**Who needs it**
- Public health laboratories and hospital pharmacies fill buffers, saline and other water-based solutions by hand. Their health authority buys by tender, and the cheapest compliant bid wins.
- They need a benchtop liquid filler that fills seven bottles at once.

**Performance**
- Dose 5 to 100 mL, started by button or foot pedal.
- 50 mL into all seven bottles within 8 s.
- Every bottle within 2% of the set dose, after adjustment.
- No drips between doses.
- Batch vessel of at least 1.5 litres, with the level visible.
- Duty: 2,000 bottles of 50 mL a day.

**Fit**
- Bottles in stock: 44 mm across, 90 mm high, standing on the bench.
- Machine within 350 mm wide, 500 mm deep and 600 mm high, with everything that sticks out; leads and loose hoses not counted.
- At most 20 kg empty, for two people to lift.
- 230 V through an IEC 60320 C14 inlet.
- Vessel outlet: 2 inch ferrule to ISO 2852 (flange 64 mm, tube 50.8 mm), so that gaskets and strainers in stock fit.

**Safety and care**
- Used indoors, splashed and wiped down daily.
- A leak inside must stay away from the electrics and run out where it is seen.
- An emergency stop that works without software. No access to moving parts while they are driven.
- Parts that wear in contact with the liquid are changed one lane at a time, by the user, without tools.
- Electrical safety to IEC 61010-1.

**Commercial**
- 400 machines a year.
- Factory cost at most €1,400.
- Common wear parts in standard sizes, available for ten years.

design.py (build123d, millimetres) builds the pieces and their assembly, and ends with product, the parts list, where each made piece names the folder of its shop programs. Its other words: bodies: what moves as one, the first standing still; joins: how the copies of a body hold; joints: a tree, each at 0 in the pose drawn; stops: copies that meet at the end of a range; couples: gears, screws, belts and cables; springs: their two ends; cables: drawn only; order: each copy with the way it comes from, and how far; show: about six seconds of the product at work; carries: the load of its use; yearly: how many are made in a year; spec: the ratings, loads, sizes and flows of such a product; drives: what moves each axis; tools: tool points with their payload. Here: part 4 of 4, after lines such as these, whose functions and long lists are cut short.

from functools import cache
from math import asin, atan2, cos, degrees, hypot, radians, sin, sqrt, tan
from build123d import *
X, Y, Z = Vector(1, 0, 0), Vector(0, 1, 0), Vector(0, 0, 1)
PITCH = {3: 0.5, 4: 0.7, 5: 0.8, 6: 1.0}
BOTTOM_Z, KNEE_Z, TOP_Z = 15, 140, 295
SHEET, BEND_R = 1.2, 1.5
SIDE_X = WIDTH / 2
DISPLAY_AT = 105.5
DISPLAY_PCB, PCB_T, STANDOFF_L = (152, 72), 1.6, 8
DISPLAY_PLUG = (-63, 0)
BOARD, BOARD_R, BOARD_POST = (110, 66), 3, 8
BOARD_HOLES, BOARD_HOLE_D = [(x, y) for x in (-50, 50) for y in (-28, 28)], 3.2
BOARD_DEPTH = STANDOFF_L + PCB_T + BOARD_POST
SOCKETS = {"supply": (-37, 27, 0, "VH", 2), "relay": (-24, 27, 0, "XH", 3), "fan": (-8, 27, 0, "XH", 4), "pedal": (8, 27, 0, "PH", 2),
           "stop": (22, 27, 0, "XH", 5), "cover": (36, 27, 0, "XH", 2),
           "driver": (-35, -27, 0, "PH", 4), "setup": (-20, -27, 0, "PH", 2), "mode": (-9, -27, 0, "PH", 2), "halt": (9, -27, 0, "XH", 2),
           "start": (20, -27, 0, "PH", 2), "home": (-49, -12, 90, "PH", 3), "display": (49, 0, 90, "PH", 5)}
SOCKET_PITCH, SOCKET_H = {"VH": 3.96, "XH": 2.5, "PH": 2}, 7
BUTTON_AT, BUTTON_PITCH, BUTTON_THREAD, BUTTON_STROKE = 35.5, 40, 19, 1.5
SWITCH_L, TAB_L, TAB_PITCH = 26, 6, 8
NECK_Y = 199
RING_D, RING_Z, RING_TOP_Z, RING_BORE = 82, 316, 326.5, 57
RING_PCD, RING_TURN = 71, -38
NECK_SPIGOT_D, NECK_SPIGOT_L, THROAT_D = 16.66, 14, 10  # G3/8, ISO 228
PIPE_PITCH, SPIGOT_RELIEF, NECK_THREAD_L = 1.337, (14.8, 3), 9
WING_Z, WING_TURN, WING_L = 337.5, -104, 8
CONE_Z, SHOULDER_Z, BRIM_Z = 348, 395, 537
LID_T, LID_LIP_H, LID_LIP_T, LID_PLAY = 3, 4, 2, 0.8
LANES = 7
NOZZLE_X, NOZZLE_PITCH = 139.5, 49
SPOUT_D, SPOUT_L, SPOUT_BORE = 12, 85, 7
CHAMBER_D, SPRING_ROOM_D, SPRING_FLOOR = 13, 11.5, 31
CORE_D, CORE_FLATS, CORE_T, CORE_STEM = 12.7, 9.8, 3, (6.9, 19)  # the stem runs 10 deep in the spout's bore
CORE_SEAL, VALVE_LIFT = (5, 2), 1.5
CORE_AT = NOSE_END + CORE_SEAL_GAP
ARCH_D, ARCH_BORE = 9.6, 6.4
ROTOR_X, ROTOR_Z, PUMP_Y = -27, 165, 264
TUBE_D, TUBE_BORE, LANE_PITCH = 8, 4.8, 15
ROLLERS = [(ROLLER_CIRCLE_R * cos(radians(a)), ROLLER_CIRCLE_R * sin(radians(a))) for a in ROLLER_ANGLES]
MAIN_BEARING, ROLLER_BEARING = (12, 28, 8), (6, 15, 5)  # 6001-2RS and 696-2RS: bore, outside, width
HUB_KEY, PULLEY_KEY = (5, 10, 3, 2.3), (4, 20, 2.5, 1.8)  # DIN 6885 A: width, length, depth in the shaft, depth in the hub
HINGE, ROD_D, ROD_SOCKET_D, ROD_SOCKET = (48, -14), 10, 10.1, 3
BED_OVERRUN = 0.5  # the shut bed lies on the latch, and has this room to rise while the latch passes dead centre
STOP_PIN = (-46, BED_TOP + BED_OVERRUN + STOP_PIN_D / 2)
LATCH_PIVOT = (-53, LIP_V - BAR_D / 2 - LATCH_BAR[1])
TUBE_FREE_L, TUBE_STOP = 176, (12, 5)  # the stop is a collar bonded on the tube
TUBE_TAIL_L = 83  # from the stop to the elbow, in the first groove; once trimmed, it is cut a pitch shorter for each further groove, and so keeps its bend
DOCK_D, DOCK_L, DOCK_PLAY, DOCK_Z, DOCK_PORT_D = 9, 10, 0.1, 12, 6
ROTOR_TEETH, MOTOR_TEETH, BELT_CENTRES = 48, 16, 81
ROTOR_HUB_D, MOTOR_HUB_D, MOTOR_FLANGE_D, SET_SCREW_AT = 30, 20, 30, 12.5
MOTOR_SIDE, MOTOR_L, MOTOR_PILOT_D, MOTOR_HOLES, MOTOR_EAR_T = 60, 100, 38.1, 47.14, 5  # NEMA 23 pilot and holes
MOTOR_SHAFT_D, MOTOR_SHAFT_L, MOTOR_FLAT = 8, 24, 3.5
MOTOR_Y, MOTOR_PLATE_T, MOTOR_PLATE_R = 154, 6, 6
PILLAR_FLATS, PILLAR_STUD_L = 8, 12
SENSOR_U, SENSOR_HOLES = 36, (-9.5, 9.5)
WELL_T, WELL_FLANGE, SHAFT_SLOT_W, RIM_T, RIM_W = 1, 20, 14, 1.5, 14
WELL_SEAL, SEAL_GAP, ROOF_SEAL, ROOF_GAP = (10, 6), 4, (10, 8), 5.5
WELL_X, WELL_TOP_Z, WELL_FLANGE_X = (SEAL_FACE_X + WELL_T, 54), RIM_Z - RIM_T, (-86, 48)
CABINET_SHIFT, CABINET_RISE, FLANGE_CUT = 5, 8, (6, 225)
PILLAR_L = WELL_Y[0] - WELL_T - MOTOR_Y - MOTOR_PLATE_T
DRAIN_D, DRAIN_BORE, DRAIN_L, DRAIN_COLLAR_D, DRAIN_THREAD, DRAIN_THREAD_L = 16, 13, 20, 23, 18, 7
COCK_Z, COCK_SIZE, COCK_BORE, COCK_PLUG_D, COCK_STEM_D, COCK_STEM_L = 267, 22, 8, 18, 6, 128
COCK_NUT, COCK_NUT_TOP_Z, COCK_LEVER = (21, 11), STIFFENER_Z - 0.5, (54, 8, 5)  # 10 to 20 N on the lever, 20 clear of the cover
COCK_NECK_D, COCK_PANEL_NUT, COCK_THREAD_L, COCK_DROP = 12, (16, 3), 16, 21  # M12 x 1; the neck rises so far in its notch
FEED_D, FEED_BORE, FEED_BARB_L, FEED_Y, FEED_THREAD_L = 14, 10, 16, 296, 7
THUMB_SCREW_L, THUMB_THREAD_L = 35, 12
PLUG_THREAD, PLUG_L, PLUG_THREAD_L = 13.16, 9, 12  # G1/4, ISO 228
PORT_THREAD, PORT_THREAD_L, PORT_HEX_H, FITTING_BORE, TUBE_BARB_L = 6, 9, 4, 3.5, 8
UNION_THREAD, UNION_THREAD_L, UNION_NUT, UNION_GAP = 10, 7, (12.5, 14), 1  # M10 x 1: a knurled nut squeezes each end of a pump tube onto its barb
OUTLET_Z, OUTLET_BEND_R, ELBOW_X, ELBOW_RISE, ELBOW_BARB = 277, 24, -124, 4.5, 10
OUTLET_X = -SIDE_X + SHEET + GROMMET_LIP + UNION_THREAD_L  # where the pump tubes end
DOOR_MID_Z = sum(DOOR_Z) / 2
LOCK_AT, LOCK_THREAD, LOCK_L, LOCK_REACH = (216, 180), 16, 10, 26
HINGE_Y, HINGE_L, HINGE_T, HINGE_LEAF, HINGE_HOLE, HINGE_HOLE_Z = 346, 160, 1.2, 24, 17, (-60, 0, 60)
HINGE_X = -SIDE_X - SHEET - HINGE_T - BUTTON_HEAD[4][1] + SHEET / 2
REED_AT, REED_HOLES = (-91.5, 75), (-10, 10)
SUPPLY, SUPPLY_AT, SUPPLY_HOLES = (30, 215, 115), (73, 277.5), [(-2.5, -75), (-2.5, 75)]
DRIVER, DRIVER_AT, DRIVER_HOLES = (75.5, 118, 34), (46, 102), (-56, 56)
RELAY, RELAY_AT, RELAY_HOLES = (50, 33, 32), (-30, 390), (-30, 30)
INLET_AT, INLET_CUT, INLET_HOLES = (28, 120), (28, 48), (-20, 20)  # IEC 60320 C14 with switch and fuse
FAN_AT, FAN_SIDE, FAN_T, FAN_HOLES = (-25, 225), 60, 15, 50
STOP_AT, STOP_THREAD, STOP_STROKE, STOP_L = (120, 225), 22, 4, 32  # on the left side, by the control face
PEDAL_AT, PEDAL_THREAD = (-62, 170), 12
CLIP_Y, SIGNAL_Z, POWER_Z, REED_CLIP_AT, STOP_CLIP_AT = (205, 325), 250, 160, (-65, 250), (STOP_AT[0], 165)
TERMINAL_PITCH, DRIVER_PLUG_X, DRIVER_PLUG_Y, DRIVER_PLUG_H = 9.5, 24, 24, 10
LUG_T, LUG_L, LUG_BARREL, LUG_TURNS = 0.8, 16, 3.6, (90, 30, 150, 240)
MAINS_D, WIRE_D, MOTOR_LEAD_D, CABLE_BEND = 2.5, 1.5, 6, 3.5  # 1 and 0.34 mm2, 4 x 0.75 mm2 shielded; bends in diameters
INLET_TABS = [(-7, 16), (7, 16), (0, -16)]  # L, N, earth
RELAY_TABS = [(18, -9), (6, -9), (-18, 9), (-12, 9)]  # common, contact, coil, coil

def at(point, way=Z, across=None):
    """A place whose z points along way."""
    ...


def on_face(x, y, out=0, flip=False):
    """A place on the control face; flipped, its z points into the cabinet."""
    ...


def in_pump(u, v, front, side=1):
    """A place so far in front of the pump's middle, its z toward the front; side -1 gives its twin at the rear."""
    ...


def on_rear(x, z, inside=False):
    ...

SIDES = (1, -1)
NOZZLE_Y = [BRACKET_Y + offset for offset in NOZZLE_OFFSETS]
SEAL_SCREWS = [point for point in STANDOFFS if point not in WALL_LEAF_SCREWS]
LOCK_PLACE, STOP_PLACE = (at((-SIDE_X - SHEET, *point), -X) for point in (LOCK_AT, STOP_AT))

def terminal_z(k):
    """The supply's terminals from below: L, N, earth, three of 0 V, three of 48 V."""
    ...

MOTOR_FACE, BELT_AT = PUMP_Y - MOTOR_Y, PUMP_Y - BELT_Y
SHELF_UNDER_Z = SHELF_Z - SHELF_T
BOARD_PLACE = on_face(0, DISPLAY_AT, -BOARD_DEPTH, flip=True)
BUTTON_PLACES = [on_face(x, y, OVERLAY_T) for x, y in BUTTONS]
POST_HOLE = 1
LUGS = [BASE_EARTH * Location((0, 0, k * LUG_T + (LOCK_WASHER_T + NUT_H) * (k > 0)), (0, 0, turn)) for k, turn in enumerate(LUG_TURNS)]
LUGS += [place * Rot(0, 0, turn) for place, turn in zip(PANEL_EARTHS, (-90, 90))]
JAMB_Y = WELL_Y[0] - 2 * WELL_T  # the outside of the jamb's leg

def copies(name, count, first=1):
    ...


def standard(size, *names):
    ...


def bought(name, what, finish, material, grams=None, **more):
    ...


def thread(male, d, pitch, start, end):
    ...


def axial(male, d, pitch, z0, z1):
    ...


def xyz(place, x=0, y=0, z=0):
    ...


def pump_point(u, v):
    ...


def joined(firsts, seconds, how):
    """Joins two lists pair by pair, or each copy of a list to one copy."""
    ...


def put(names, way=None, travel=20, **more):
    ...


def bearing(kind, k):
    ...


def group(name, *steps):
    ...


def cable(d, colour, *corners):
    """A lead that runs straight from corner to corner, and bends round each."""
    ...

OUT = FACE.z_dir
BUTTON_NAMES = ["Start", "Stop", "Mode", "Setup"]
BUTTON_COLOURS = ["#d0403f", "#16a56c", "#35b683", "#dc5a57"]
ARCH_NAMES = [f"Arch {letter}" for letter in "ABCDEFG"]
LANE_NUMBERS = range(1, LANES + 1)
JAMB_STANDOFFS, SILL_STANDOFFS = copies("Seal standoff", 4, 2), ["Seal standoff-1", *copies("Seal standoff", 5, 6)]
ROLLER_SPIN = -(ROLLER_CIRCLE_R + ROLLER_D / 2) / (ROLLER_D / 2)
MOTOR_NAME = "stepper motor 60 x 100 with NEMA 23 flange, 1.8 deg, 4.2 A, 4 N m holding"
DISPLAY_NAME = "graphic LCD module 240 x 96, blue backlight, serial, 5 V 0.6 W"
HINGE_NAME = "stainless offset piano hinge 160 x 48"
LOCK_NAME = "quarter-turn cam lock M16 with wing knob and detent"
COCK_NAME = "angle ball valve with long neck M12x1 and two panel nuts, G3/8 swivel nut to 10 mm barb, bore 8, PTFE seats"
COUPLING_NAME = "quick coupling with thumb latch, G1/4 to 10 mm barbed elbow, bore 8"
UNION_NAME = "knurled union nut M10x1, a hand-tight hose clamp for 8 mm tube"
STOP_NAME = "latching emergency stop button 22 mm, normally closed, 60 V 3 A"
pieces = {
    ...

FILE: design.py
    **standard("ISO4035 M12x1", "Pedal socket nut"), **standard("CLINCH M3", "Switch nut", "Jamb nut", "Inlet nut"), **standard("CLINCH M6", "Foot nut"),
    **standard("CLINCH M4", "Chassis nut", "Flange nut", "Rear nut", "Cover nut", "Service nut"),  # hardened, for 304
    **standard("STANDOFF M3x8", "Display standoff"), **standard("STANDOFF M4x5", "Seal standoff"),
    **standard("STUD M4x15", "Earth stud"), **standard("STUD M4x8", "Bonding stud"),
    **standard("ISO2338 5x20", "Cross dowel"), **standard("ISO2338 6x20", "Latch stop"), **standard("ISO2338 3x12", "Post pin"),
    **standard("ISO2338 10x26", "Stop pin"),
    **bought("Pillar", "hexagon standoff M5 x 25, male both ends", "stainless steel", "stainless steel 303",
             threads=axial(True, 5, PITCH[5], 0, -PILLAR_STUD_L) + axial(True, 5, PITCH[5], PILLAR_L, PILLAR_L + PILLAR_STUD_L)),
    **bought("Pillar nut", "serrated flange nut DIN 6923 M5", "stainless steel", "stainless steel 304", threads=axial(False, 5, PITCH[5], 0, 5)),
    **bought("Manifold screw", "knurled thumb screw M4x35", "stainless steel", "stainless steel 303", threads=axial(True, 4, PITCH[4], 0, -THUMB_SCREW_L)),
    **bought("Cover magnet", "NdFeB block magnet 12 x 5 x 4, epoxy coated, magnetised along its length", "black paint", "NdFeB", 1.8),
    **standard("BEARING 6001", "Main bearing outer", "Main bearing inner"), **standard("BEARING 696", "Roller bearing outer", "Roller bearing inner"),
    **bought("Display seal", "double-sided closed-cell acrylic foam tape 1.5 mm, black, cut to a frame", "#2b2a28 rubber", "foam"),
    **bought("Hopper seal", "ORING 41x2.5", "red rubber", "silicone"), **bought("Carrier seal", "ORING 6.5x1.5", "red rubber", "silicone"),
    **bought("Nozzle seal", "ORING 10x1.5", "red rubber", "silicone"), **bought("Valve seal", "ORING 5x2", "red rubber", "silicone"),
    **bought("Hub key", "parallel key DIN 6885 A 5x5x10", "stainless steel", "stainless steel 316"),
    **bought("Pulley key", "parallel key DIN 6885 A 4x4x20", "stainless steel", "stainless steel 316"),
    **bought("Wing screw", "wing screw DIN 316 M4x8", "stainless steel", "stainless steel 304", threads=axial(True, 4, PITCH[4], 0, -WING_L)),
    **bought("Cover lock", LOCK_NAME, "stainless steel", "stainless steel 304", threads=axial(True, LOCK_THREAD, 1, 0, -LOCK_L)),
    **bought("Lock knob", LOCK_NAME, "stainless steel", "stainless steel 304"), **bought("Lock tongue", LOCK_NAME, "stainless steel", "stainless steel 304"),
    **bought("Cover lock nut", "panel nut M16x1", "stainless steel", "stainless steel 304", threads=axial(False, LOCK_THREAD, 1, 0, 3)),
    **bought("Foot", "rubber foot 28 x 13.5 with steel washer, for M6", "black rubber", "rubber NBR"),
    **bought("Hinge wall leaf", HINGE_NAME, "stainless steel", "stainless steel 304"),
    **bought("Hinge cover leaf", HINGE_NAME, "stainless steel", "stainless steel 304"),
    **bought("Drain", "weld-on bulkhead hose nipple 16 mm, M18x1", "stainless steel", "stainless steel 304",
             threads=axial(True, DRAIN_THREAD, 1, SEAL_GAP, SEAL_GAP + DRAIN_THREAD_L)),
    **bought("Drain nut", "panel nut M18x1", "stainless steel", "stainless steel 304", threads=axial(False, DRAIN_THREAD, 1, 0, 4)),
    **{name: {"bought": f"self-adhesive soft closed-cell EPDM sponge strip {width} x {thick}", "finish": "black rubber", "material": "foam"}
       for name, (width, thick) in (("Well seal", WELL_SEAL), ("Roof seal", ROOF_SEAL))},
    **bought("Strainer gasket", "beaded screen gasket for a 2 inch ferrule, silicone with steel mesh", "white rubber", "silicone", 6),
    **bought("Feed cock", COCK_NAME, "stainless steel", "stainless steel 316",
             threads=axial(False, NECK_SPIGOT_D, PIPE_PITCH, COCK_NUT_TOP_Z - COCK_Z, TOP_Z - NECK_SPIGOT_L - COCK_Z)
             + [thread(True, COCK_NECK_D, 1, (COCK_THREAD_L / 2 - SIDE_X, 0, 0), (-COCK_THREAD_L / 2 - SIDE_X, 0, 0))]),
    **bought("Cock lever", COCK_NAME, "stainless steel", "stainless steel 316"),
    **bought("Cock nut", COCK_NAME, "stainless steel", "stainless steel 316", threads=axial(False, COCK_NECK_D, 1, 0, COCK_PANEL_NUT[1])),
    **bought("Cock back nut", COCK_NAME, "stainless steel", "stainless steel 316", threads=axial(False, COCK_NECK_D, 1, 0, COCK_PANEL_NUT[1])),
    **bought("Feed hose", "silicone tube 10 x 14", "clear", "silicone", tube=FEED_D),
    **bought("Feed coupling", COUPLING_NAME, "white plastic", "acetal (POM)"),
    **bought("Feed nipple", COUPLING_NAME, "white plastic", "acetal (POM)", threads=axial(True, PLUG_THREAD, PIPE_PITCH, 0, -FEED_THREAD_L)),
    **bought("Feed clamp", f"one-ear hose clamp for {FEED_D:g} mm", "stainless steel", "stainless steel 304"),
    **bought("Arch clamp", f"spring hose clip with finger tabs for {ARCH_D:g} mm", "stainless steel", "stainless spring steel 301"),
    **bought("Inlet clamp", UNION_NAME, "white plastic", "PP", threads=axial(False, UNION_THREAD, 1, 0, UNION_THREAD_L + 1)),
    **bought("Outlet clamp", UNION_NAME, "white plastic", "PP", threads=axial(False, UNION_THREAD, 1, 0, UNION_THREAD_L + 1)),
    **bought("Port barb", "rapid fitting M6 with face seal, for tube 4.8 x 8 and a union nut", "stainless steel", "stainless steel 316",
             threads=axial(True, PORT_THREAD, PITCH[6], 0, PORT_THREAD_L) + axial(True, UNION_THREAD, 1, -PORT_HEX_H, -PORT_HEX_H - UNION_THREAD_L)),

    **bought("Gallery plug", "knurled screw plug G1/4 with seal", "white plastic", "PP", threads=axial(True, PLUG_THREAD, PIPE_PITCH, 0, -PLUG_L)),
    **bought("Grommet", "rubber grommet for an 11 mm hole", "black rubber", "rubber EPDM"),
    **bought("Elbow", "panel elbow, rapid fitting for tube 4.8 x 8 to barb 6.4", "white plastic", "PP",
             threads=[thread(True, UNION_THREAD, 1, (OUTLET_X - ELBOW_X - UNION_THREAD_L, 0, 0), (OUTLET_X - ELBOW_X, 0, 0))]),
    **bought("Pump tube", f"thermoplastic peristaltic pump tube 4.8 x 8 with one stop, {TUBE_FREE_L} from one end and {TUBE_TAIL_L} from the other",
             "#e9dfb8 rubber", "TPE", tube=TUBE_D),
    **{name: {"bought": f"silicone tube 6.4 x 9.6, cut for lane {name[-1]}", "finish": "clear", "material": "silicone", "tube": ARCH_D} for name in ARCH_NAMES},
    **bought("Liquid", "the liquid that is filled, 1.4 litres", "#22a9dc plastic", "water", prop=True),
    **bought("Motor", MOTOR_NAME, "blackened steel", "steel", 1600), **bought("Motor shaft", MOTOR_NAME, "steel", "steel"),
    **bought("Rotor pulley", "timing pulley HTD 5M, 48 teeth, 15 wide, bore 12 with keyway", "aluminium", "aluminium 6061-T6",
             threads=[thread(False, 4, PITCH[4], (0, ROTOR_HUB_D / 2, SET_SCREW_AT), (0, MAIN_BEARING[0] / 2 + PULLEY_KEY[3], SET_SCREW_AT))]),
    **bought("Motor pulley", "timing pulley HTD 5M, 16 teeth, 15 wide, bore 8", "aluminium", "aluminium 6061-T6",
             threads=[thread(False, 4, PITCH[4], (0, MOTOR_HUB_D / 2, SET_SCREW_AT), (0, MOTOR_SHAFT_D / 2, SET_SCREW_AT))]),
    **bought("Belt", "timing belt HTD 330-5M-15", "black rubber", "rubber CR"),
    **bought("Home sensor", "slotted optical sensor, 5 mm gap, 5 V 20 mA", "black plastic", "PC", 4),
    **bought("Display", DISPLAY_NAME, "#2b2a28 paint", "steel", 90,
             threads=[thread(False, 3, PITCH[3], (x, y, -BOARD_DEPTH), (x, y, -BOARD_DEPTH + BOARD_POST)) for x, y in BOARD_HOLES]),
    **bought("Display backlight", DISPLAY_NAME, "#d9dcdc plastic", "acrylic", 10), **bought("Display glass", DISPLAY_NAME, "#3f93e8 plastic", "glass", 25),
    **bought("Button nut", "panel nut M19x1", "stainless steel", "stainless steel 304", threads=axial(False, BUTTON_THREAD, 1, 0, 3)),
    **bought("Power supply", "enclosed power supply 230 V to 48 V 4.4 A 200 W, with terminal cover", "aluminium", "aluminium", 660,
             threads=[thread(False, 4, PITCH[4], (x, y, 0), (x, y, 6)) for x, y in SUPPLY_HOLES]),
    **bought("Stepper driver", "stepper driver 20 to 80 V, 4.2 A, with opto inputs", "black paint", "aluminium", 260),
    **bought("Relay", "power relay, coil 48 V 0.9 W, contact 60 V DC 10 A", "#30343a plastic", "PBT-GF30 V0", 60),
    **bought("Cover switch", "sealed safety reed switch, two normally open contacts in series, 100 V 0.5 A", "black plastic", "PA6-GF30", 4),
    **bought("Mains inlet", "IEC 60320 C14 inlet 230 V 6 A with two-pole switch and fuse T3.15 A", "black plastic", "PA6 V0", 35),
    **bought("Fan", "fan 60 x 60 x 15, 48 V 1.4 W", "black plastic", "PBT-GF30 V0", 35),
    **bought("Emergency stop", STOP_NAME, "yellow plastic", "PA6", 25, threads=axial(True, STOP_THREAD, 1, 0, -12)),
    **bought("Emergency stop head", STOP_NAME, "red plastic", "PA6", 8),
    **bought("Emergency stop nut", "panel nut M22x1", "black plastic", "PA6", threads=axial(False, STOP_THREAD, 1, 0, 4)),
    **bought("Pedal socket", "two-pin panel socket GX12, 5 V", "chrome", "zinc", 7, threads=axial(True, PEDAL_THREAD, 1, 0, -10)),
    **bought("Toothed washer", "toothed lock washer DIN 6798 A M4", "stainless steel", "stainless spring steel 301"),
    **bought("Earth lug", "ring terminal M4, to 1.5 mm2", "tin", "copper"),
    **bought("Cable clip", "self-adhesive cable saddle 20 x 38", "white plastic", "PA6"),
}
for name, colour in zip(BUTTON_NAMES, BUTTON_COLOURS):
    what = f"sealed momentary push button 19 mm ({name.lower()}), normally {'closed' if name == 'Stop' else 'open'}, 60 V 1 A"
    pieces |= bought(f"{name} button", what, f"{colour} plastic" if name == "Setup" else "stainless steel",
                     "stainless steel 304", 14, threads=axial(True, BUTTON_THREAD, 1, 0, -12))
    pieces |= bought(f"{name} cap", what, f"{colour} plastic", "PC", 2)

bodies = {
    "frame": ["Base-1"],
    "rotor": ["Rotor shaft-1", *copies("Rotor plate", 2), *copies("Hub key", 2), *copies("Main bearing inner", 2), *copies("Roller bearing outer", 6),
              "Pulley key-1", "Rotor pulley-1", "Set screw-1", "Home flag-1", "Flag screw-1"],
    "motor": ["Motor shaft-1", "Motor pulley-1", "Set screw-2"],
    **{f"roller {k}": [f"Roller axle-{k}", f"Roller sleeve-{k}", *copies("Roller bearing inner", 2, 2 * k - 1)] for k in (1, 2, 3)},
    "bed": ["Pump bed-1", *copies("Bed bush", 2)],
    "latch": [*copies("Latch arm", 2), *copies("Latch bar", 2), *copies("Latch screw", 4)],
    "cover": ["Pump cover-1", "Hinge cover leaf-1", *copies("Cover nut", 3), *copies("Cover leaf screw", 3),
              "Cover magnet-1", "Cover lock-1", "Cover lock nut-1"],
    "lock": ["Lock knob-1", "Lock tongue-1"],
    "cock": ["Cock lever-1"],
    **{f"valve {k}": [f"Valve core-{k}", f"Valve seal-{k}"] for k in LANE_NUMBERS},
    **{f"{name.lower()} button": [f"{name} cap-1"] for name in BUTTON_NAMES},
    "emergency stop": ["Emergency stop head-1"],
}

joins = [
    # TIG seams at the corners, ground flush; the stiffeners are stitch welded from inside.
    *joined(["Left wall-1", "Right wall-1", "Top stiffener-1"], "Shell-1", "weld"), *joined(copies("Side stiffener", 2), "Right wall-1", "weld"),
    # The hood's roof and cheeks are welded along their whole length, so that no water runs down behind them to the slots.
    ["Fan hood-1", "Rear cover-1", "weld"], ["Vent baffle-1", "Base-1", "weld"],
    # The well's floor, sill, rim and drain are TIG welded all round, and leak tested.
    *joined(["Well floor-1", "Well sill-1", "Well rim-1"], "Partition-1", "weld"), *joined(["Well floor-1", "Drain-1"], "Well sill-1", "weld"),
    # Clinch nuts, studs and standoffs are pressed in until the sheet flows into their undercut, which is not drawn
    *joined(copies("Foot nut", 4) + copies("Chassis nut", 8) + ["Earth stud-1"], "Base-1", "press"),
    *joined(copies("Flange nut", 3) + copies("Rear nut", 3) + copies("Service nut", 6) + ["Bonding stud-2"], "Left wall-1", "press"),
    *joined(copies("Flange nut", 3, 4) + copies("Rear nut", 3, 4), "Right wall-1", "press"),
    *joined(copies("Display standoff", 4), "Shell-1", "press"), *joined(copies("Cover nut", 3), "Pump cover-1", "press"),
    *joined(copies("Switch nut", 2) + copies("Jamb nut", 2), "Partition-1", "press"), *joined(copies("Inlet nut", 2) + copies("Fan stud", 4) + ["Bonding stud-1"], "Rear cover-1", "press"),
    *joined(JAMB_STANDOFFS, "Well jamb-1", "press"), *joined(SILL_STANDOFFS, "Well sill-1", "press"),
    ["Overlay-1", "Shell-1", "glue"], ["Bezel-1", "Overlay-1", "glue"], ["Cover magnet-1", "Pump cover-1", "glue"],
    *joined(["Shell-1", "Display window-1"], "Display seal-1", "glue"), *joined(["Well sill-1", "Well jamb-1"], "Well seal-1", "glue"),
    ["Roof seal-1", "Well rim-1", "glue"], ["Cable clip-6", "Service cover-1", "glue"],
    *joined(copies("Cable clip", 2), "Right wall-1", "glue"), *joined(copies("Cable clip", 3, 3), "Partition-1", "glue"),
    ["Hopper lid-1", "Hopper-1", "rests"], ["Liquid-1", "Hopper-1", "rests"], ["Post pin-1", "Thumb post-1", "press"],
    *joined(copies("Grommet", LANES), "Left wall-1", "snap"), *joined(copies("Elbow", LANES), copies("Grommet", LANES), "press"),
    *joined(copies("Pump tube", LANES), copies("Port barb", LANES), "press"), *joined(copies("Pump tube", LANES), copies("Elbow", LANES), "press"),
    *[[f"{arch}-1", f"{other}-{k}", "press"] for k, arch in enumerate(ARCH_NAMES, 1) for other in ("Elbow", "Nozzle body", "Sleeve")],
    *joined(["Feed cock-1", "Feed coupling-1"], "Feed hose-1", "press"), *joined(copies("Feed clamp", 2), "Feed hose-1", "clamp"),
    *joined(copies("Inlet clamp", LANES) + copies("Outlet clamp", LANES), copies("Pump tube", LANES) * 2, "clamp"),
    *joined(copies("Arch clamp", LANES), [f"{arch}-1" for arch in ARCH_NAMES], "clamp"),
    *joined(copies("Trim sleeve", LANES), copies("Pump tube", LANES), "snap"), *joined(copies("Tube carrier", LANES), "Tube comb-1", "snap"),
    *joined(copies("Collar", LANES), copies("Nozzle spout", LANES), "press"), *joined(copies("Valve seal", LANES), copies("Valve core", LANES), "snap"),
    *joined(copies("Stop pin", 2), ["Front end plate-1", "Rear end plate-1"], "press"),
    *joined(copies("Latch pivot", 2), ["Front end plate-1", "Rear end plate-1"], "press"),
    *joined(copies("Latch stop", 2), ["Front end plate-1", "Rear end plate-1"], "press"),
    *joined(copies("Cross dowel", 2), "Cross plate-1", "press"), *joined(copies("Bed bush", 2), "Pump bed-1", "press"),
    *joined(copies("Main bearing inner", 2) + copies("Rotor plate", 2), "Rotor shaft-1", "press"),
    *joined(copies("Roller bearing inner", 6), sorted(copies("Roller axle", 3) * 2), "press"),
    *joined(copies("Roller sleeve", 3), copies("Roller axle", 3), "press"),
]

COVER_OPEN = {"cock": 90, "lock": 90, "cover": 100}
BED_RAISED = -round(degrees(BED_OVERRUN / (HINGE[0] - STOP_PIN[0])), 1)
joints = [
    {"name": "rotor", "type": "hinge", "on": "frame", "moves": "rotor", "at": pump_point(0, 0), "axis": [0, 1, 0]},
    {"name": "motor", "type": "hinge", "on": "frame", "moves": "motor", "at": [ROTOR_X, MOTOR_Y, ROTOR_Z - BELT_CENTRES], "axis": [0, 1, 0]},
    *[{"name": f"roller {k}", "type": "hinge", "on": "rotor", "moves": f"roller {k}", "at": pump_point(*centre), "axis": [0, 1, 0]}
      for k, centre in enumerate(ROLLERS, 1)],
    {"name": "cover", "type": "hinge", "on": "frame", "moves": "cover", "at": [HINGE_X, HINGE_Y, DOOR_MID_Z], "axis": [0, 0, -1], "range": [0, 180],
     "after": {"cock": 90, "lock": 90}, "holds_by": ["Lock tongue-1", "Left wall-1"]},
    {"name": "lock", "type": "hinge", "on": "cover", "moves": "lock", "at": xyz(LOCK_PLACE), "axis": [1, 0, 0],
     "range": [0, 90], "holds_by": ["Lock knob-1", "Cover lock-1"]},
    {"name": "cock", "type": "hinge", "on": "frame", "moves": "cock", "at": [0, NECK_Y, COCK_Z], "axis": [-1, 0, 0],
     "range": [0, 90], "holds_by": ["Cock lever-1", "Feed cock-1"]},
    # The tubes' push on the bed keeps the latch shut, past its dead centre.
    {"name": "latch", "type": "hinge", "on": "frame", "moves": "latch", "at": pump_point(*LATCH_PIVOT),
     "axis": [0, -1, 0], "range": [0, 90], "after": COVER_OPEN},
    {"name": "bed", "type": "hinge", "on": "frame", "moves": "bed", "at": pump_point(*HINGE), "axis": [0, -1, 0], "range": [BED_RAISED, 90],
     "after": {**COVER_OPEN, "latch": 90}, "holds_by": ["Latch bar-1", "Pump bed-1"]},
    *[{"name": f"valve {k}", "type": "slide", "on": "frame", "moves": f"valve {k}",
       "at": [NOZZLE_X, y, SHELF_UNDER_Z - CORE_AT], "axis": [0, 0, -1], "range": [0, VALVE_LIFT]}
      for k, y in enumerate(NOZZLE_Y, 1)],
    *[{"name": f"{name.lower()} button", "type": "slide", "on": "frame", "moves": f"{name.lower()} button",
       "at": xyz(place), "axis": list(-OUT), "range": [0, BUTTON_STROKE]}
      for name, place in zip(BUTTON_NAMES, BUTTON_PLACES)],
    {"name": "emergency stop", "type": "slide", "on": "frame", "moves": "emergency stop",
     "at": xyz(STOP_PLACE), "axis": [1, 0, 0], "range": [0, STOP_STROKE]},
]

stops = [
    {"joint": "cover", "at": 0, "between": ["Pump cover-1", "Left wall-1"]},
    {"joint": "cover", "at": 180, "between": ["Cover leaf screw-2", "Wall leaf screw-2"]},
    {"joint": "latch", "at": 0, "between": ["Latch arm-1", "Stop pin-1"]}, {"joint": "latch", "at": 90, "between": ["Latch arm-1", "Latch stop-1"]},
    {"joint": "bed", "at": BED_RAISED, "between": ["Pump bed-1", "Stop pin-1"]}, {"joint": "bed", "at": 90, "between": ["Pump bed-1", "Cross plate-1"]},
    *[{"joint": f"valve {k}", "at": 0, "between": [f"Valve seal-{k}", f"Nozzle body-{k}"]} for k in LANE_NUMBERS],
    *[{"joint": f"valve {k}", "at": VALVE_LIFT, "between": [f"Valve core-{k}", f"Nozzle spout-{k}"]} for k in LANE_NUMBERS],
]

# Rails
#   230 V, 1 A: inlet with switch and fuse -> brown and blue leads, on fully insulated receptacles -> power supply.
#     Earth: inlet -> stud in the base -> supply, rear cover and cabinet.
#   48 V, 4.4 A: supply -> red lead -> relay contact -> red lead -> stepper driver (4.2 A a phase), black lead back; a second pair feeds the board (fuse 0.5 A).
#   5 V, 0.5 A: the board's converter, for controller, display, home sensor and the driver's opto inputs.
# Loads and inputs
#   Motor: stepper driver, shielded four-core lead. Driver: step, direction and enable from the board, four-core lead.
#     There is no brake and no encoder; a home flag that comes late shows lost steps, and stops the dose.
#   Stop loop, 48 V: emergency stop, Stop button and cover switch in series. It feeds the relay's coil (19 mA, switched by a transistor on the board)
#     and opens a gate for the step pulses, so that each of the three stops the motor in two ways without the controller.
#   Pre-charge, 0.22 A at most: the loop charges the driver through 220 ohm and a violet lead, and the relay closes on the last 5 V only.
#     The controller reads the driver's voltage on that lead, and refuses to start if it shows a welded contact.
#   Fan, 48 V 30 mA: board. Display: board's serial port, flat lead. Home sensor (three-core lead), three buttons and pedal: inputs of the controller.
SUPPLY_END = Vector(SUPPLY_AT[0] - 4, SUPPLY_AT[1] + SUPPLY[1] / 2, BOTTOM_Z)
DRIVER_TOP = Vector(DRIVER_AT[0] + DRIVER_PLUG_X, DRIVER_AT[1], BOTTOM_Z + DRIVER[2] + DRIVER_PLUG_H)
LIVE, NEUTRAL, EARTH = (on_rear(*INLET_AT) * at((x, y, -24 - TAB_L), -Z) for x, y in INLET_TABS)
COMMON, CONTACT, *COIL = (Pos(RELAY_AT[0] + x, RELAY_AT[1] + y, BOTTOM_Z + RELAY[2] + TAB_L) for x, y in RELAY_TABS)
LUG_ENDS = [lug * at((LUG_L, 0, LUG_BARREL / 2), X) for lug in LUGS]


def out_of(place, length):
    """The first two corners of a lead that leaves a terminal along its z."""
    return [place.position, (place * Pos(0, 0, length)).position]


def into(place, length):
    return out_of(place, length)[::-1]


def supply_terminal(k):
    return at(SUPPLY_END + Z * terminal_z(k), Y)


def socket(name, pin=None):
    """The top of a socket on the board, over its middle or over one pin."""
    x, y, turn, family, ways = SOCKETS[name]
    along = (pin - (ways + 1) / 2) * SOCKET_PITCH[family] if pin else 0
    return BOARD_PLACE * Location((x, y, PCB_T + SOCKET_H), (0, 0, turn)) * Pos(along, 0)


def two_pins(place, pitch):
    return [place * Pos(side * pitch / 2, 0) for side in SIDES]


def along_partition(z, x=WELL_X[1] + WELL_T + 5.5):
    return [(x, CLIP_Y[1] + 30, z), (x, CLIP_Y[0] - 35, z)]


def along_wall(lane):
    return [(SIDE_X - SHEET - 5.5, y, SIGNAL_Z + 7 * (lane - 1.5)) for y in (CLIP_Y[0] - 45, CLIP_Y[1] + 25)]


def pair(colours, name, rise, way, pins, stub):
    """Two wires side by side from a socket on the board to a part's two pins."""
    return [cable(WIRE_D, colour, *out_of(start, rise + side), *[Vector(corner) - (X + Y + Z) * side for corner in way], *into(end, stub))
            for side, colour, start, end in zip(SIDES, colours, (socket(name, 2), socket(name, 1)), pins)]


# Every lead to a cover or to the cabinet has a service loop: the rear cover can be laid on its hood behind the machine, with its earth leads the last
# to go taut; the service cover can be laid on the bench, and a clip takes the pull off the stop's tabs; the cabinet can be lifted off, still earthed.
cables = [
    cable(MAINS_D, "brown", *out_of(LIVE, 36), (48, 364, 75), (48, 421, 75), (69, 421, 52), *into(supply_terminal(0), 36)),
    cable(MAINS_D, "blue", *out_of(NEUTRAL, 40), (40, 360, 38), (52, 411, 38), *into(supply_terminal(1), 14)),
    cable(MAINS_D, "#8fb820", *out_of(EARTH, 22), (12, 378, 40), (12, 412, 40), (12, 412, 85), (32, 412, 85), *into(LUG_ENDS[0], 14)),
    cable(MAINS_D, "#8fb820", *out_of(LUG_ENDS[1], 42), (82, 411, 48), *into(supply_terminal(2), 12)),
    cable(MAINS_D, "#8fb820", *out_of(LUG_ENDS[2], 12), (0, 400, 130), (0, 419, 130), (0, 419, 55), *into(LUG_ENDS[4], 49)),
    cable(MAINS_D, "#8fb820", *out_of(LUG_ENDS[3], 12), (-78, 358, 24), (-78, 358, 185), *into(LUG_ENDS[5], 109)),
    cable(MAINS_D, "red", *out_of(supply_terminal(8), 11), (60, 396, 148), *into(COMMON, 95)),
    cable(MAINS_D, "red", *out_of(CONTACT, 105), *along_partition(158), *into(Pos(DRIVER_TOP + Y * (DRIVER_PLUG_Y + 7)), 70)),
    cable(MAINS_D, "black", *out_of(supply_terminal(5), 22), (69, 407, 152), *along_partition(152), *into(Pos(DRIVER_TOP + Y * (DRIVER_PLUG_Y + 12)), 70)),
    cable(WIRE_D, "red", *out_of(supply_terminal(6), 16), (80, 401, 110), (80, 401, 166), *along_partition(166),
          *into(socket("supply", 1), 14)),
    cable(WIRE_D, "black", *out_of(supply_terminal(4), 27), (80, 412, 95), (80, 412, 170), *along_partition(170),
          *into(socket("supply", 2), 14)),
    cable(MOTOR_LEAD_D, "grey", *out_of(in_pump(0, -BELT_CENTRES, MOTOR_FACE) * at((8, MOTOR_SIDE / 2 + 5, MOTOR_L - 12), X), 40),
          *into(Pos(DRIVER_TOP + Y * (DRIVER_PLUG_Y - 7)), 58)),
    cable(WIRE_D, "violet", *out_of(socket("relay", 3), 34), *into(Pos(DRIVER_TOP + Y * (DRIVER_PLUG_Y + 7) + X * 3), 120)),
    cable(3.5, "grey", *out_of(socket("driver"), 18), *into(Pos(DRIVER_TOP - Y * DRIVER_PLUG_Y), 95)),
    cable(3, "black", *out_of(socket("home"), 18), *into(in_pump(SENSOR_U, 0, MOTOR_FACE) * at((8, 0, 8), X), 28)),
    cable(WIRE_D, "white", *out_of(socket("display"), 7),
          *into(on_face(DISPLAY_PLUG[0], DISPLAY_AT + DISPLAY_PLUG[1], -STANDOFF_L - PCB_T - SOCKET_H, flip=True), 7 + BOARD_POST + PCB_T)),
    *[wire for name, place in zip(("start", "halt", "mode", "setup"), BUTTON_PLACES)
      for wire in pair(("white", "black"), name, 14, [], two_pins(place * Location((0, 0, -SWITCH_L - TAB_L), (0, 180, 0)), TAB_PITCH), 8)],
    *pair(("orange", "orange"), "cover", 14, [(-42, 120, 272), (-74, 179, 272), (-74, 179, 232), (-96, 179, 205)],
          two_pins(Pos(REED_AT[0] - 5, JAMB_Y - 4, REED_AT[1] + 13), -2), 60),
    *pair(("blue", "orange"), "relay", 26, [*along_wall(0), (-35, 392, 215)], COIL, 130),
    *pair(("white", "black"), "pedal", 14, [*along_wall(3), (-40, 352, 260), (-40, 352, 100), (-62, 352, 100)],
          two_pins(on_rear(*PEDAL_AT) * at((0, 0, -15), -Z), 4), 63),
    *pair(("black", "red"), "fan", 14, [(3, 112, 260), *along_wall(2), (0, 354, 250), (0, 354, 130), (-20, 354, 130), (-20, 354, 240), (25, 372, 236)],
          two_pins(on_rear(*FAN_AT, inside=True) * at((FAN_SIDE / 2, 12, 11), X), -2), 20),
    *pair(("orange", "orange"), "stop", 14, [(-28, 96, 240), (-75, 96, 105), (-102, 120, 105), (-102, 120, 190), (-55, 120, 190)],
          two_pins(STOP_PLACE * at((0, 0, -STOP_L - TAB_L), -Z), TAB_PITCH), 16),
]

# The screws of pump, drive, jamb and neck, and the stop nut on the wing screw, go in with thread locker, and the front end plate and the jamb
# are bedded in sealant on the partition, which no join names
order = [
    group("left wall", put("Left wall-1"), put(copies("Flange nut", 3), Z), put(copies("Rear nut", 3), -Y),
          put(copies("Service nut", 6), X), put("Bonding stud-2", -X)),
    group("right wall", put("Right wall-1"), put(copies("Flange nut", 3, 4), Z), put(copies("Rear nut", 3, 4), -Y), put(copies("Side stiffener", 2), -X)),
    group("manifold", put("Manifold-1"), put("Gallery plug-1", Y), put("Gallery plug-2", -Y), put(["Feed nipple-1", "Feed coupling-1"], Z)),
    *[group(f"carrier {k}", put(f"Tube carrier-{k}"), put(f"Carrier seal-{k}", X), put(f"Port barb-{k}", -Z)) for k in LANE_NUMBERS],
    *[group(f"outlet {k}", put(f"Elbow-{k}"), put(f"Grommet-{k}", X)) for k in LANE_NUMBERS],
    group("window", put("Display window-1"), put("Display seal-1", -OUT)),
    group("pump cover", put("Pump cover-1"), put(copies("Cover nut", 3), X), put("Cover magnet-1", -X),
          put(["Hinge wall leaf-1", "Hinge cover leaf-1"], -X), put(copies("Cover leaf screw", 3), -X),
          put(["Cover lock-1", "Lock knob-1"], -X), put("Cover lock nut-1", X), put("Lock tongue-1", X)),
    group("cabinet", put("Shell-1"), put(copies("Display standoff", 4), OUT), put("Top stiffener-1", -Z), put("@left wall", -X, 40), put("@right wall", X, 40),
          put("Neck-1", Z), put(copies("Neck screw", 4), -Z),
          put(["Feed cock-1", "Cock lever-1", "Cock nut-1", "Cock back nut-1"], path=[[0, 0, -COCK_DROP], [0, 20, -10], [35, 0, 0]]),
          put("@window", OUT), put("Overlay-1", OUT), put("Bezel-1", OUT),
          put([f"{name} {part}-1" for name in BUTTON_NAMES for part in ("button", "cap")], OUT, 40), put(copies("Button nut", 4), -OUT, 40),
          put(["Display-1", "Display backlight-1", "Display glass-1"], -OUT), put(copies("Display screw", 4), -OUT),
          put("Control board-1", -OUT), put(copies("Board screw", 4), -OUT),
          *[put(f"@outlet {k}", -Z) for k in LANE_NUMBERS], put(copies("Cable clip", 2), -X)),

    *[group(f"roller {k}", put(f"Roller axle-{k}"), put(f"Roller sleeve-{k}", Y, 125), put(bearing("Roller", 2 * k - 1), -Y), put(bearing("Roller", 2 * k), Y))
      for k in (1, 2, 3)],
    group("rotor", put("Rotor shaft-1"), put(copies("Hub key", 2), Z), put("Rotor plate-1", -Y, 70),
          *[put(f"@roller {k}", Y) for k in (1, 2, 3)], put("Rotor plate-2", Y, 30), put(bearing("Main", 1), -Y, 55), put(bearing("Main", 2), Y)),
    *[group(f"{end.lower()} end plate", put(f"{end} end plate-1"), put([f"Latch pivot-{k}", f"Latch stop-{k}", f"Stop pin-{k}"], way))
      for k, end, way in ((1, "Front", Y), (2, "Rear", -Y))],
    group("cross plate", put("Cross plate-1"), put("Cross dowel-1", -Y), put("Cross dowel-2", Y)),
    group("bed", put("Pump bed-1"), put("Bed bush-1", -Y), put("Bed bush-2", Y)),
    group("latch", put("Latch arm-1"), put(copies("Latch bar", 2), Y), put(["Latch screw-1", "Latch screw-3"], -Y)),
    group("pump", put("@front end plate"), put("@cross plate", Y), put(["Cross screw-1", "Cross screw-3"], -Y),
          put("Frame rod-1", Y), put("Rod screw-1", -Y),
          put("@rotor", Y, 150), put("@latch", Y, 140), put("@bed", Y, 140), put("Latch arm-2", Y), put(["Latch screw-2", "Latch screw-4"], Y),
          put("@rear end plate", Y, 30), put(["Cross screw-2", "Cross screw-4", "Rod screw-2"], Y),
          put("Tube comb-1", Z), put(copies("Comb screw", 2), Z), put("@manifold", Z), put(copies("Manifold screw", 2), Z, 40)),
    group("motor", put(["Motor-1", "Motor shaft-1"]), put("Motor pulley-1", Y, 30), put("Set screw-2", Z)),
    group("drive", put("Motor plate-1"), put("@motor", -Y, 40), put(copies("Motor screw", 4), -Y, 115),
          put("Home sensor-1", -Y), put(copies("Sensor screw", 2), -Y)),
    group("well sill", put("Well sill-1"), put(SILL_STANDOFFS, X), put("Drain-1", -X)),
    group("well jamb", put("Well jamb-1"), put(JAMB_STANDOFFS, X)),
    group("partition", put("Partition-1"), put("Well floor-1", -Z), put("@well sill", -X), put("Well rim-1", Z),
          put(copies("Switch nut", 2) + copies("Jamb nut", 2), Y), put(copies("Cable clip", 2, 3), X), put("Cable clip-5", -Y),
          put("@pump", -X, 160), put(copies("Pump screw", 4), Y), put(copies("Pillar", 4), -Y),
          put("@well jamb", -X), put(copies("Jamb screw", 2), -Y), put("Cover switch-1", -Y), put(copies("Switch screw", 2), -Y),
          put("Well seal-1", -X), put("Roof seal-1", Z), put("Pulley key-1", Z), put("Rotor pulley-1", -Y, 40), put("Set screw-1", Z)),
    group("rear cover", put("Rear cover-1"), put(copies("Inlet nut", 2), -Y), put("Bonding stud-1", Y),
          put(copies("Fan stud", 4), Y, 30), put("Fan hood-1", Y),
          put("Mains inlet-1", Y, 40), put(copies("Inlet screw", 2), Y),
          put("Fan-1", -Y, 30), put(copies("Fan washer", 4), -Y), put(copies("Fan nut", 4), -Y),
          put("Pedal socket-1", Y), put("Pedal socket nut-1", -Y), put("Earth lug-5", -Y), put("Toothed washer-3", -Y), put("Earth nut-3", -Y)),
    group("service cover", put("Service cover-1"), put(["Emergency stop-1", "Emergency stop head-1"], -X, 45), put("Emergency stop nut-1", X, 45),
          put("Cable clip-6", X)),
    group("bracket", put("Back plate-1"), put("Shelf-1", X), put(copies("Shelf screw", 4), -X)),
    *[group(f"nozzle body {k}", put(f"Nozzle body-{k}"), put(f"Nozzle seal-{k}", -Z)) for k in LANE_NUMBERS],
    *[group(f"nozzle spout {k}", put(f"Nozzle spout-{k}"), put(f"Collar-{k}", Z, 35), put(f"Valve spring-{k}", Z, 35),
            put(f"Valve core-{k}", Z, 30), put(f"Valve seal-{k}", Z)) for k in LANE_NUMBERS],
    group("ferrule", put("Ferrule-1"), put("Hopper seal-1", Z)),
    group("wing screw", put("Wing screw-1"), put("Wing stop nut-1", -X.rotate(Axis.Z, WING_TURN))),
    group("thumb post", put("Thumb post-1"), put("Post pin-1", X.rotate(Axis.Z, RING_TURN + 90 * POST_HOLE))),

    put("Base-1"), put("Vent baffle-1", Z), put(copies("Foot nut", 4), Z), put(copies("Chassis nut", 8) + ["Earth stud-1"], -Z),
    put(copies("Foot", 4), -Z), put(copies("Foot screw", 4), -Z),
    put("@partition", Z, 40), put(copies("Partition screw", 4), Z),
    put("Belt-1", in_place="wound"),  # it is endless, and is hung on the large pulley and bent over the small one's flange
    put("@drive", -Y, 40), put("Tension screw-1", -Z, 30), put(copies("Pillar nut", 4), -Y),
    put("Home flag-1", -X, 15), put("Flag screw-1", -Y),
    put("Stepper driver-1", X, 80), put(copies("Driver screw", 2), Z), put("Relay-1", Z), put(copies("Relay screw", 2), Z),
    put("Earth lug-1", Z), put("Toothed washer-1", Z), put("Earth nut-1", Z),
    *[put(f"Earth lug-{k}", Z) for k in (2, 3, 4)], put("Toothed washer-2", Z), put("Earth nut-2", Z),
    put("Power supply-1", X, 40), put(copies("Supply screw", 2), -Z),
    # The supply's terminals are wired before the cabinet comes down; every lead between chassis and cabinet is then plugged at the board.
    put("@cabinet", path=[[-CABINET_SHIFT, 0, CABINET_RISE], [0, 0, 290]]), put(copies("Base screw", 6), -Z),
    put(copies("Seal screw", len(SEAL_SCREWS)), -X), put("Drain nut-1", -X, 30),
    put("Earth lug-6", X), put("Toothed washer-4", X), put("Earth nut-4", X),  # through the open rear
    put("@rear cover", path=[[0, 0, -11], [0, 50, 0]]), put(copies("Rear screw", 6), Y),
    put("@service cover", -X, 45), put(copies("Service screw", 6), -X), put("@bracket", X), put(copies("Bracket screw", 4), X),
    *[step for k in LANE_NUMBERS for step in (put(f"@nozzle body {k}", Z, 40), put(f"@nozzle spout {k}", -Z, 25))],
    # The feed hose is clamped to cock and coupling in the hand, before the cock goes in; it is drawn in its place
    put("Feed hose-1", in_place="threaded"), put(copies("Feed clamp", 2), along="Feed hose-1"),
    # A pump tube goes in as in service, without tools, and with the bed open: it is nutted to its carrier in the hand, its other end is dropped behind
    # the rotor and drawn forward under it, the carrier is pushed home and the trim sleeve slid in; the elbow, pulled down out of its notch,
    # is nutted on in the hand. Tubes and nuts are drawn in their places
    *[put(f"@carrier {k}", path=[[-DOCK_L - 1, 0, 0], [0, 0, 21], [-125, 0, 0]]) for k in LANE_NUMBERS],
    put(copies("Pump tube", LANES), in_place="threaded"), put(copies("Trim sleeve", LANES), -X, 55),
    *[put([f"Inlet clamp-{k}", f"Outlet clamp-{k}"], along=f"Pump tube-{k}") for k in LANE_NUMBERS],
    put("@pump cover", path=[[0, 6.5, 0], [-14, 0, 0], [0, 60, 0]]), put(copies("Wall leaf screw", 3), -X),
    put(copies("Arch clamp", LANES), Z), put(copies("Sleeve", LANES), Z), put([f"{name}-1" for name in ARCH_NAMES], in_place="threaded"),
    put("Strainer gasket-1", Z), put("@ferrule", Z), put("Clamp ring-1", Z, 35), put(copies("Ring screw", 3), Z), put("@thumb post", Z),
    put("Hopper-1", Z, 30), put("@wing screw", X.rotate(Axis.Z, WING_TURN)), put("Liquid-1", Z, 215), put("Hopper lid-1", Z),
]


def pumping(angle):
    return {"rotor": angle, **{f"roller {k}": ROLLER_SPIN * angle for k in (1, 2, 3)}}


def valves(lift):
    return {f"valve {k}": lift for k in LANE_NUMBERS}


product = {
    "name": "Benchtop seven-nozzle liquid filler",
    "yearly": 400,
    "pieces": pieces,
    "bodies": bodies,
    "joins": joins,
    "joints": joints,
    "stops": stops,
    "couples": [{"follows": "motor", "drive": "rotor", "between": ["Motor pulley-1", "Rotor pulley-1"], "belt": "Belt-1"}],
    # On 48 V the motor pulls 1.8 N m at 600 rpm and 2.8 N m at low speed; through 3 : 1 at 95% that is 1.5 times the pump's load at full speed.
    "drives": [{"joint": "rotor", "by": ["Motor-1", "Motor shaft-1"], "rated": 5.1, "peak": 8, "speed": 1200, "brake": False}],
    # The spouts carry nothing, since the bottles stand on the bench; the payload is the largest dose
    "tools": [{"on": f"Nozzle spout-{k}", "at": [NOZZLE_X, y, SHELF_UNDER_Z - SPOUT_L], "payload_kg": 0.1} for k, y in enumerate(NOZZLE_Y, 1)],
    "springs": [{"copy": f"Valve spring-{k}", "from": ["frame", [NOZZLE_X, y, SHELF_UNDER_Z - SPRING_FLOOR]],
                 "to": [f"valve {k}", [NOZZLE_X, y, SHELF_UNDER_Z - CORE_AT - CORE_T]]}
                for k, y in enumerate(NOZZLE_Y, 1)],
    "cables": cables,
    "order": order,
    "carries": [{"on": ["Hopper-1"], "newtons": 25}],
    "show": [
        {"move": {"cock": 90, "lock": 90}, "seconds": 0.4}, {"move": {"cover": COVER_OPEN["cover"]}, "seconds": 0.5},
        {"move": {"latch": 90}, "seconds": 0.3}, {"move": {"bed": 70}, "seconds": 0.5},
        {"move": {"bed": 0}, "seconds": 0.5}, {"move": {"latch": 0}, "seconds": 0.3},
        {"move": {"cover": 0}, "seconds": 0.5}, {"move": {"cock": 0, "lock": 0}, "seconds": 0.4},
        {"move": {"start button": BUTTON_STROKE}, "seconds": 0.2}, {"move": {"start button": 0, **valves(VALVE_LIFT)}, "seconds": 0.2},
        {"move": pumping(1440), "seconds": 2.4, "steady": True}, {"move": valves(0), "seconds": 0.2},
    ],
    "spec": {
        "size": [None, None, BRIM_Z + LID_T],
        "grams": 15000,
        "volts": 230, "watts": 200,
        "mates": [["Motor plate-1", "NEMA 23"]],
        # From under the hopper to the first spout's tip; the pump works at 0.3 bar, and the lines are rated for 1 bar.
        # The nozzle's valve shuts it, and so does the cock.
        "flows": [{"of": "water", "bar": 1, "in": [0, NECK_Y, RING_Z], "out": [NOZZLE_X, NOZZLE_Y[0], SHELF_UNDER_Z - SPOUT_L + 3],
                   "open": valves(VALVE_LIFT), "shut": shut} for shut in (valves(0), {**valves(VALVE_LIFT), "cock": 90})],
        "loads": [{"joint": "rotor", "newton_metres": 3.4}, {"joint": "latch", "newtons": 60}],
    },
}
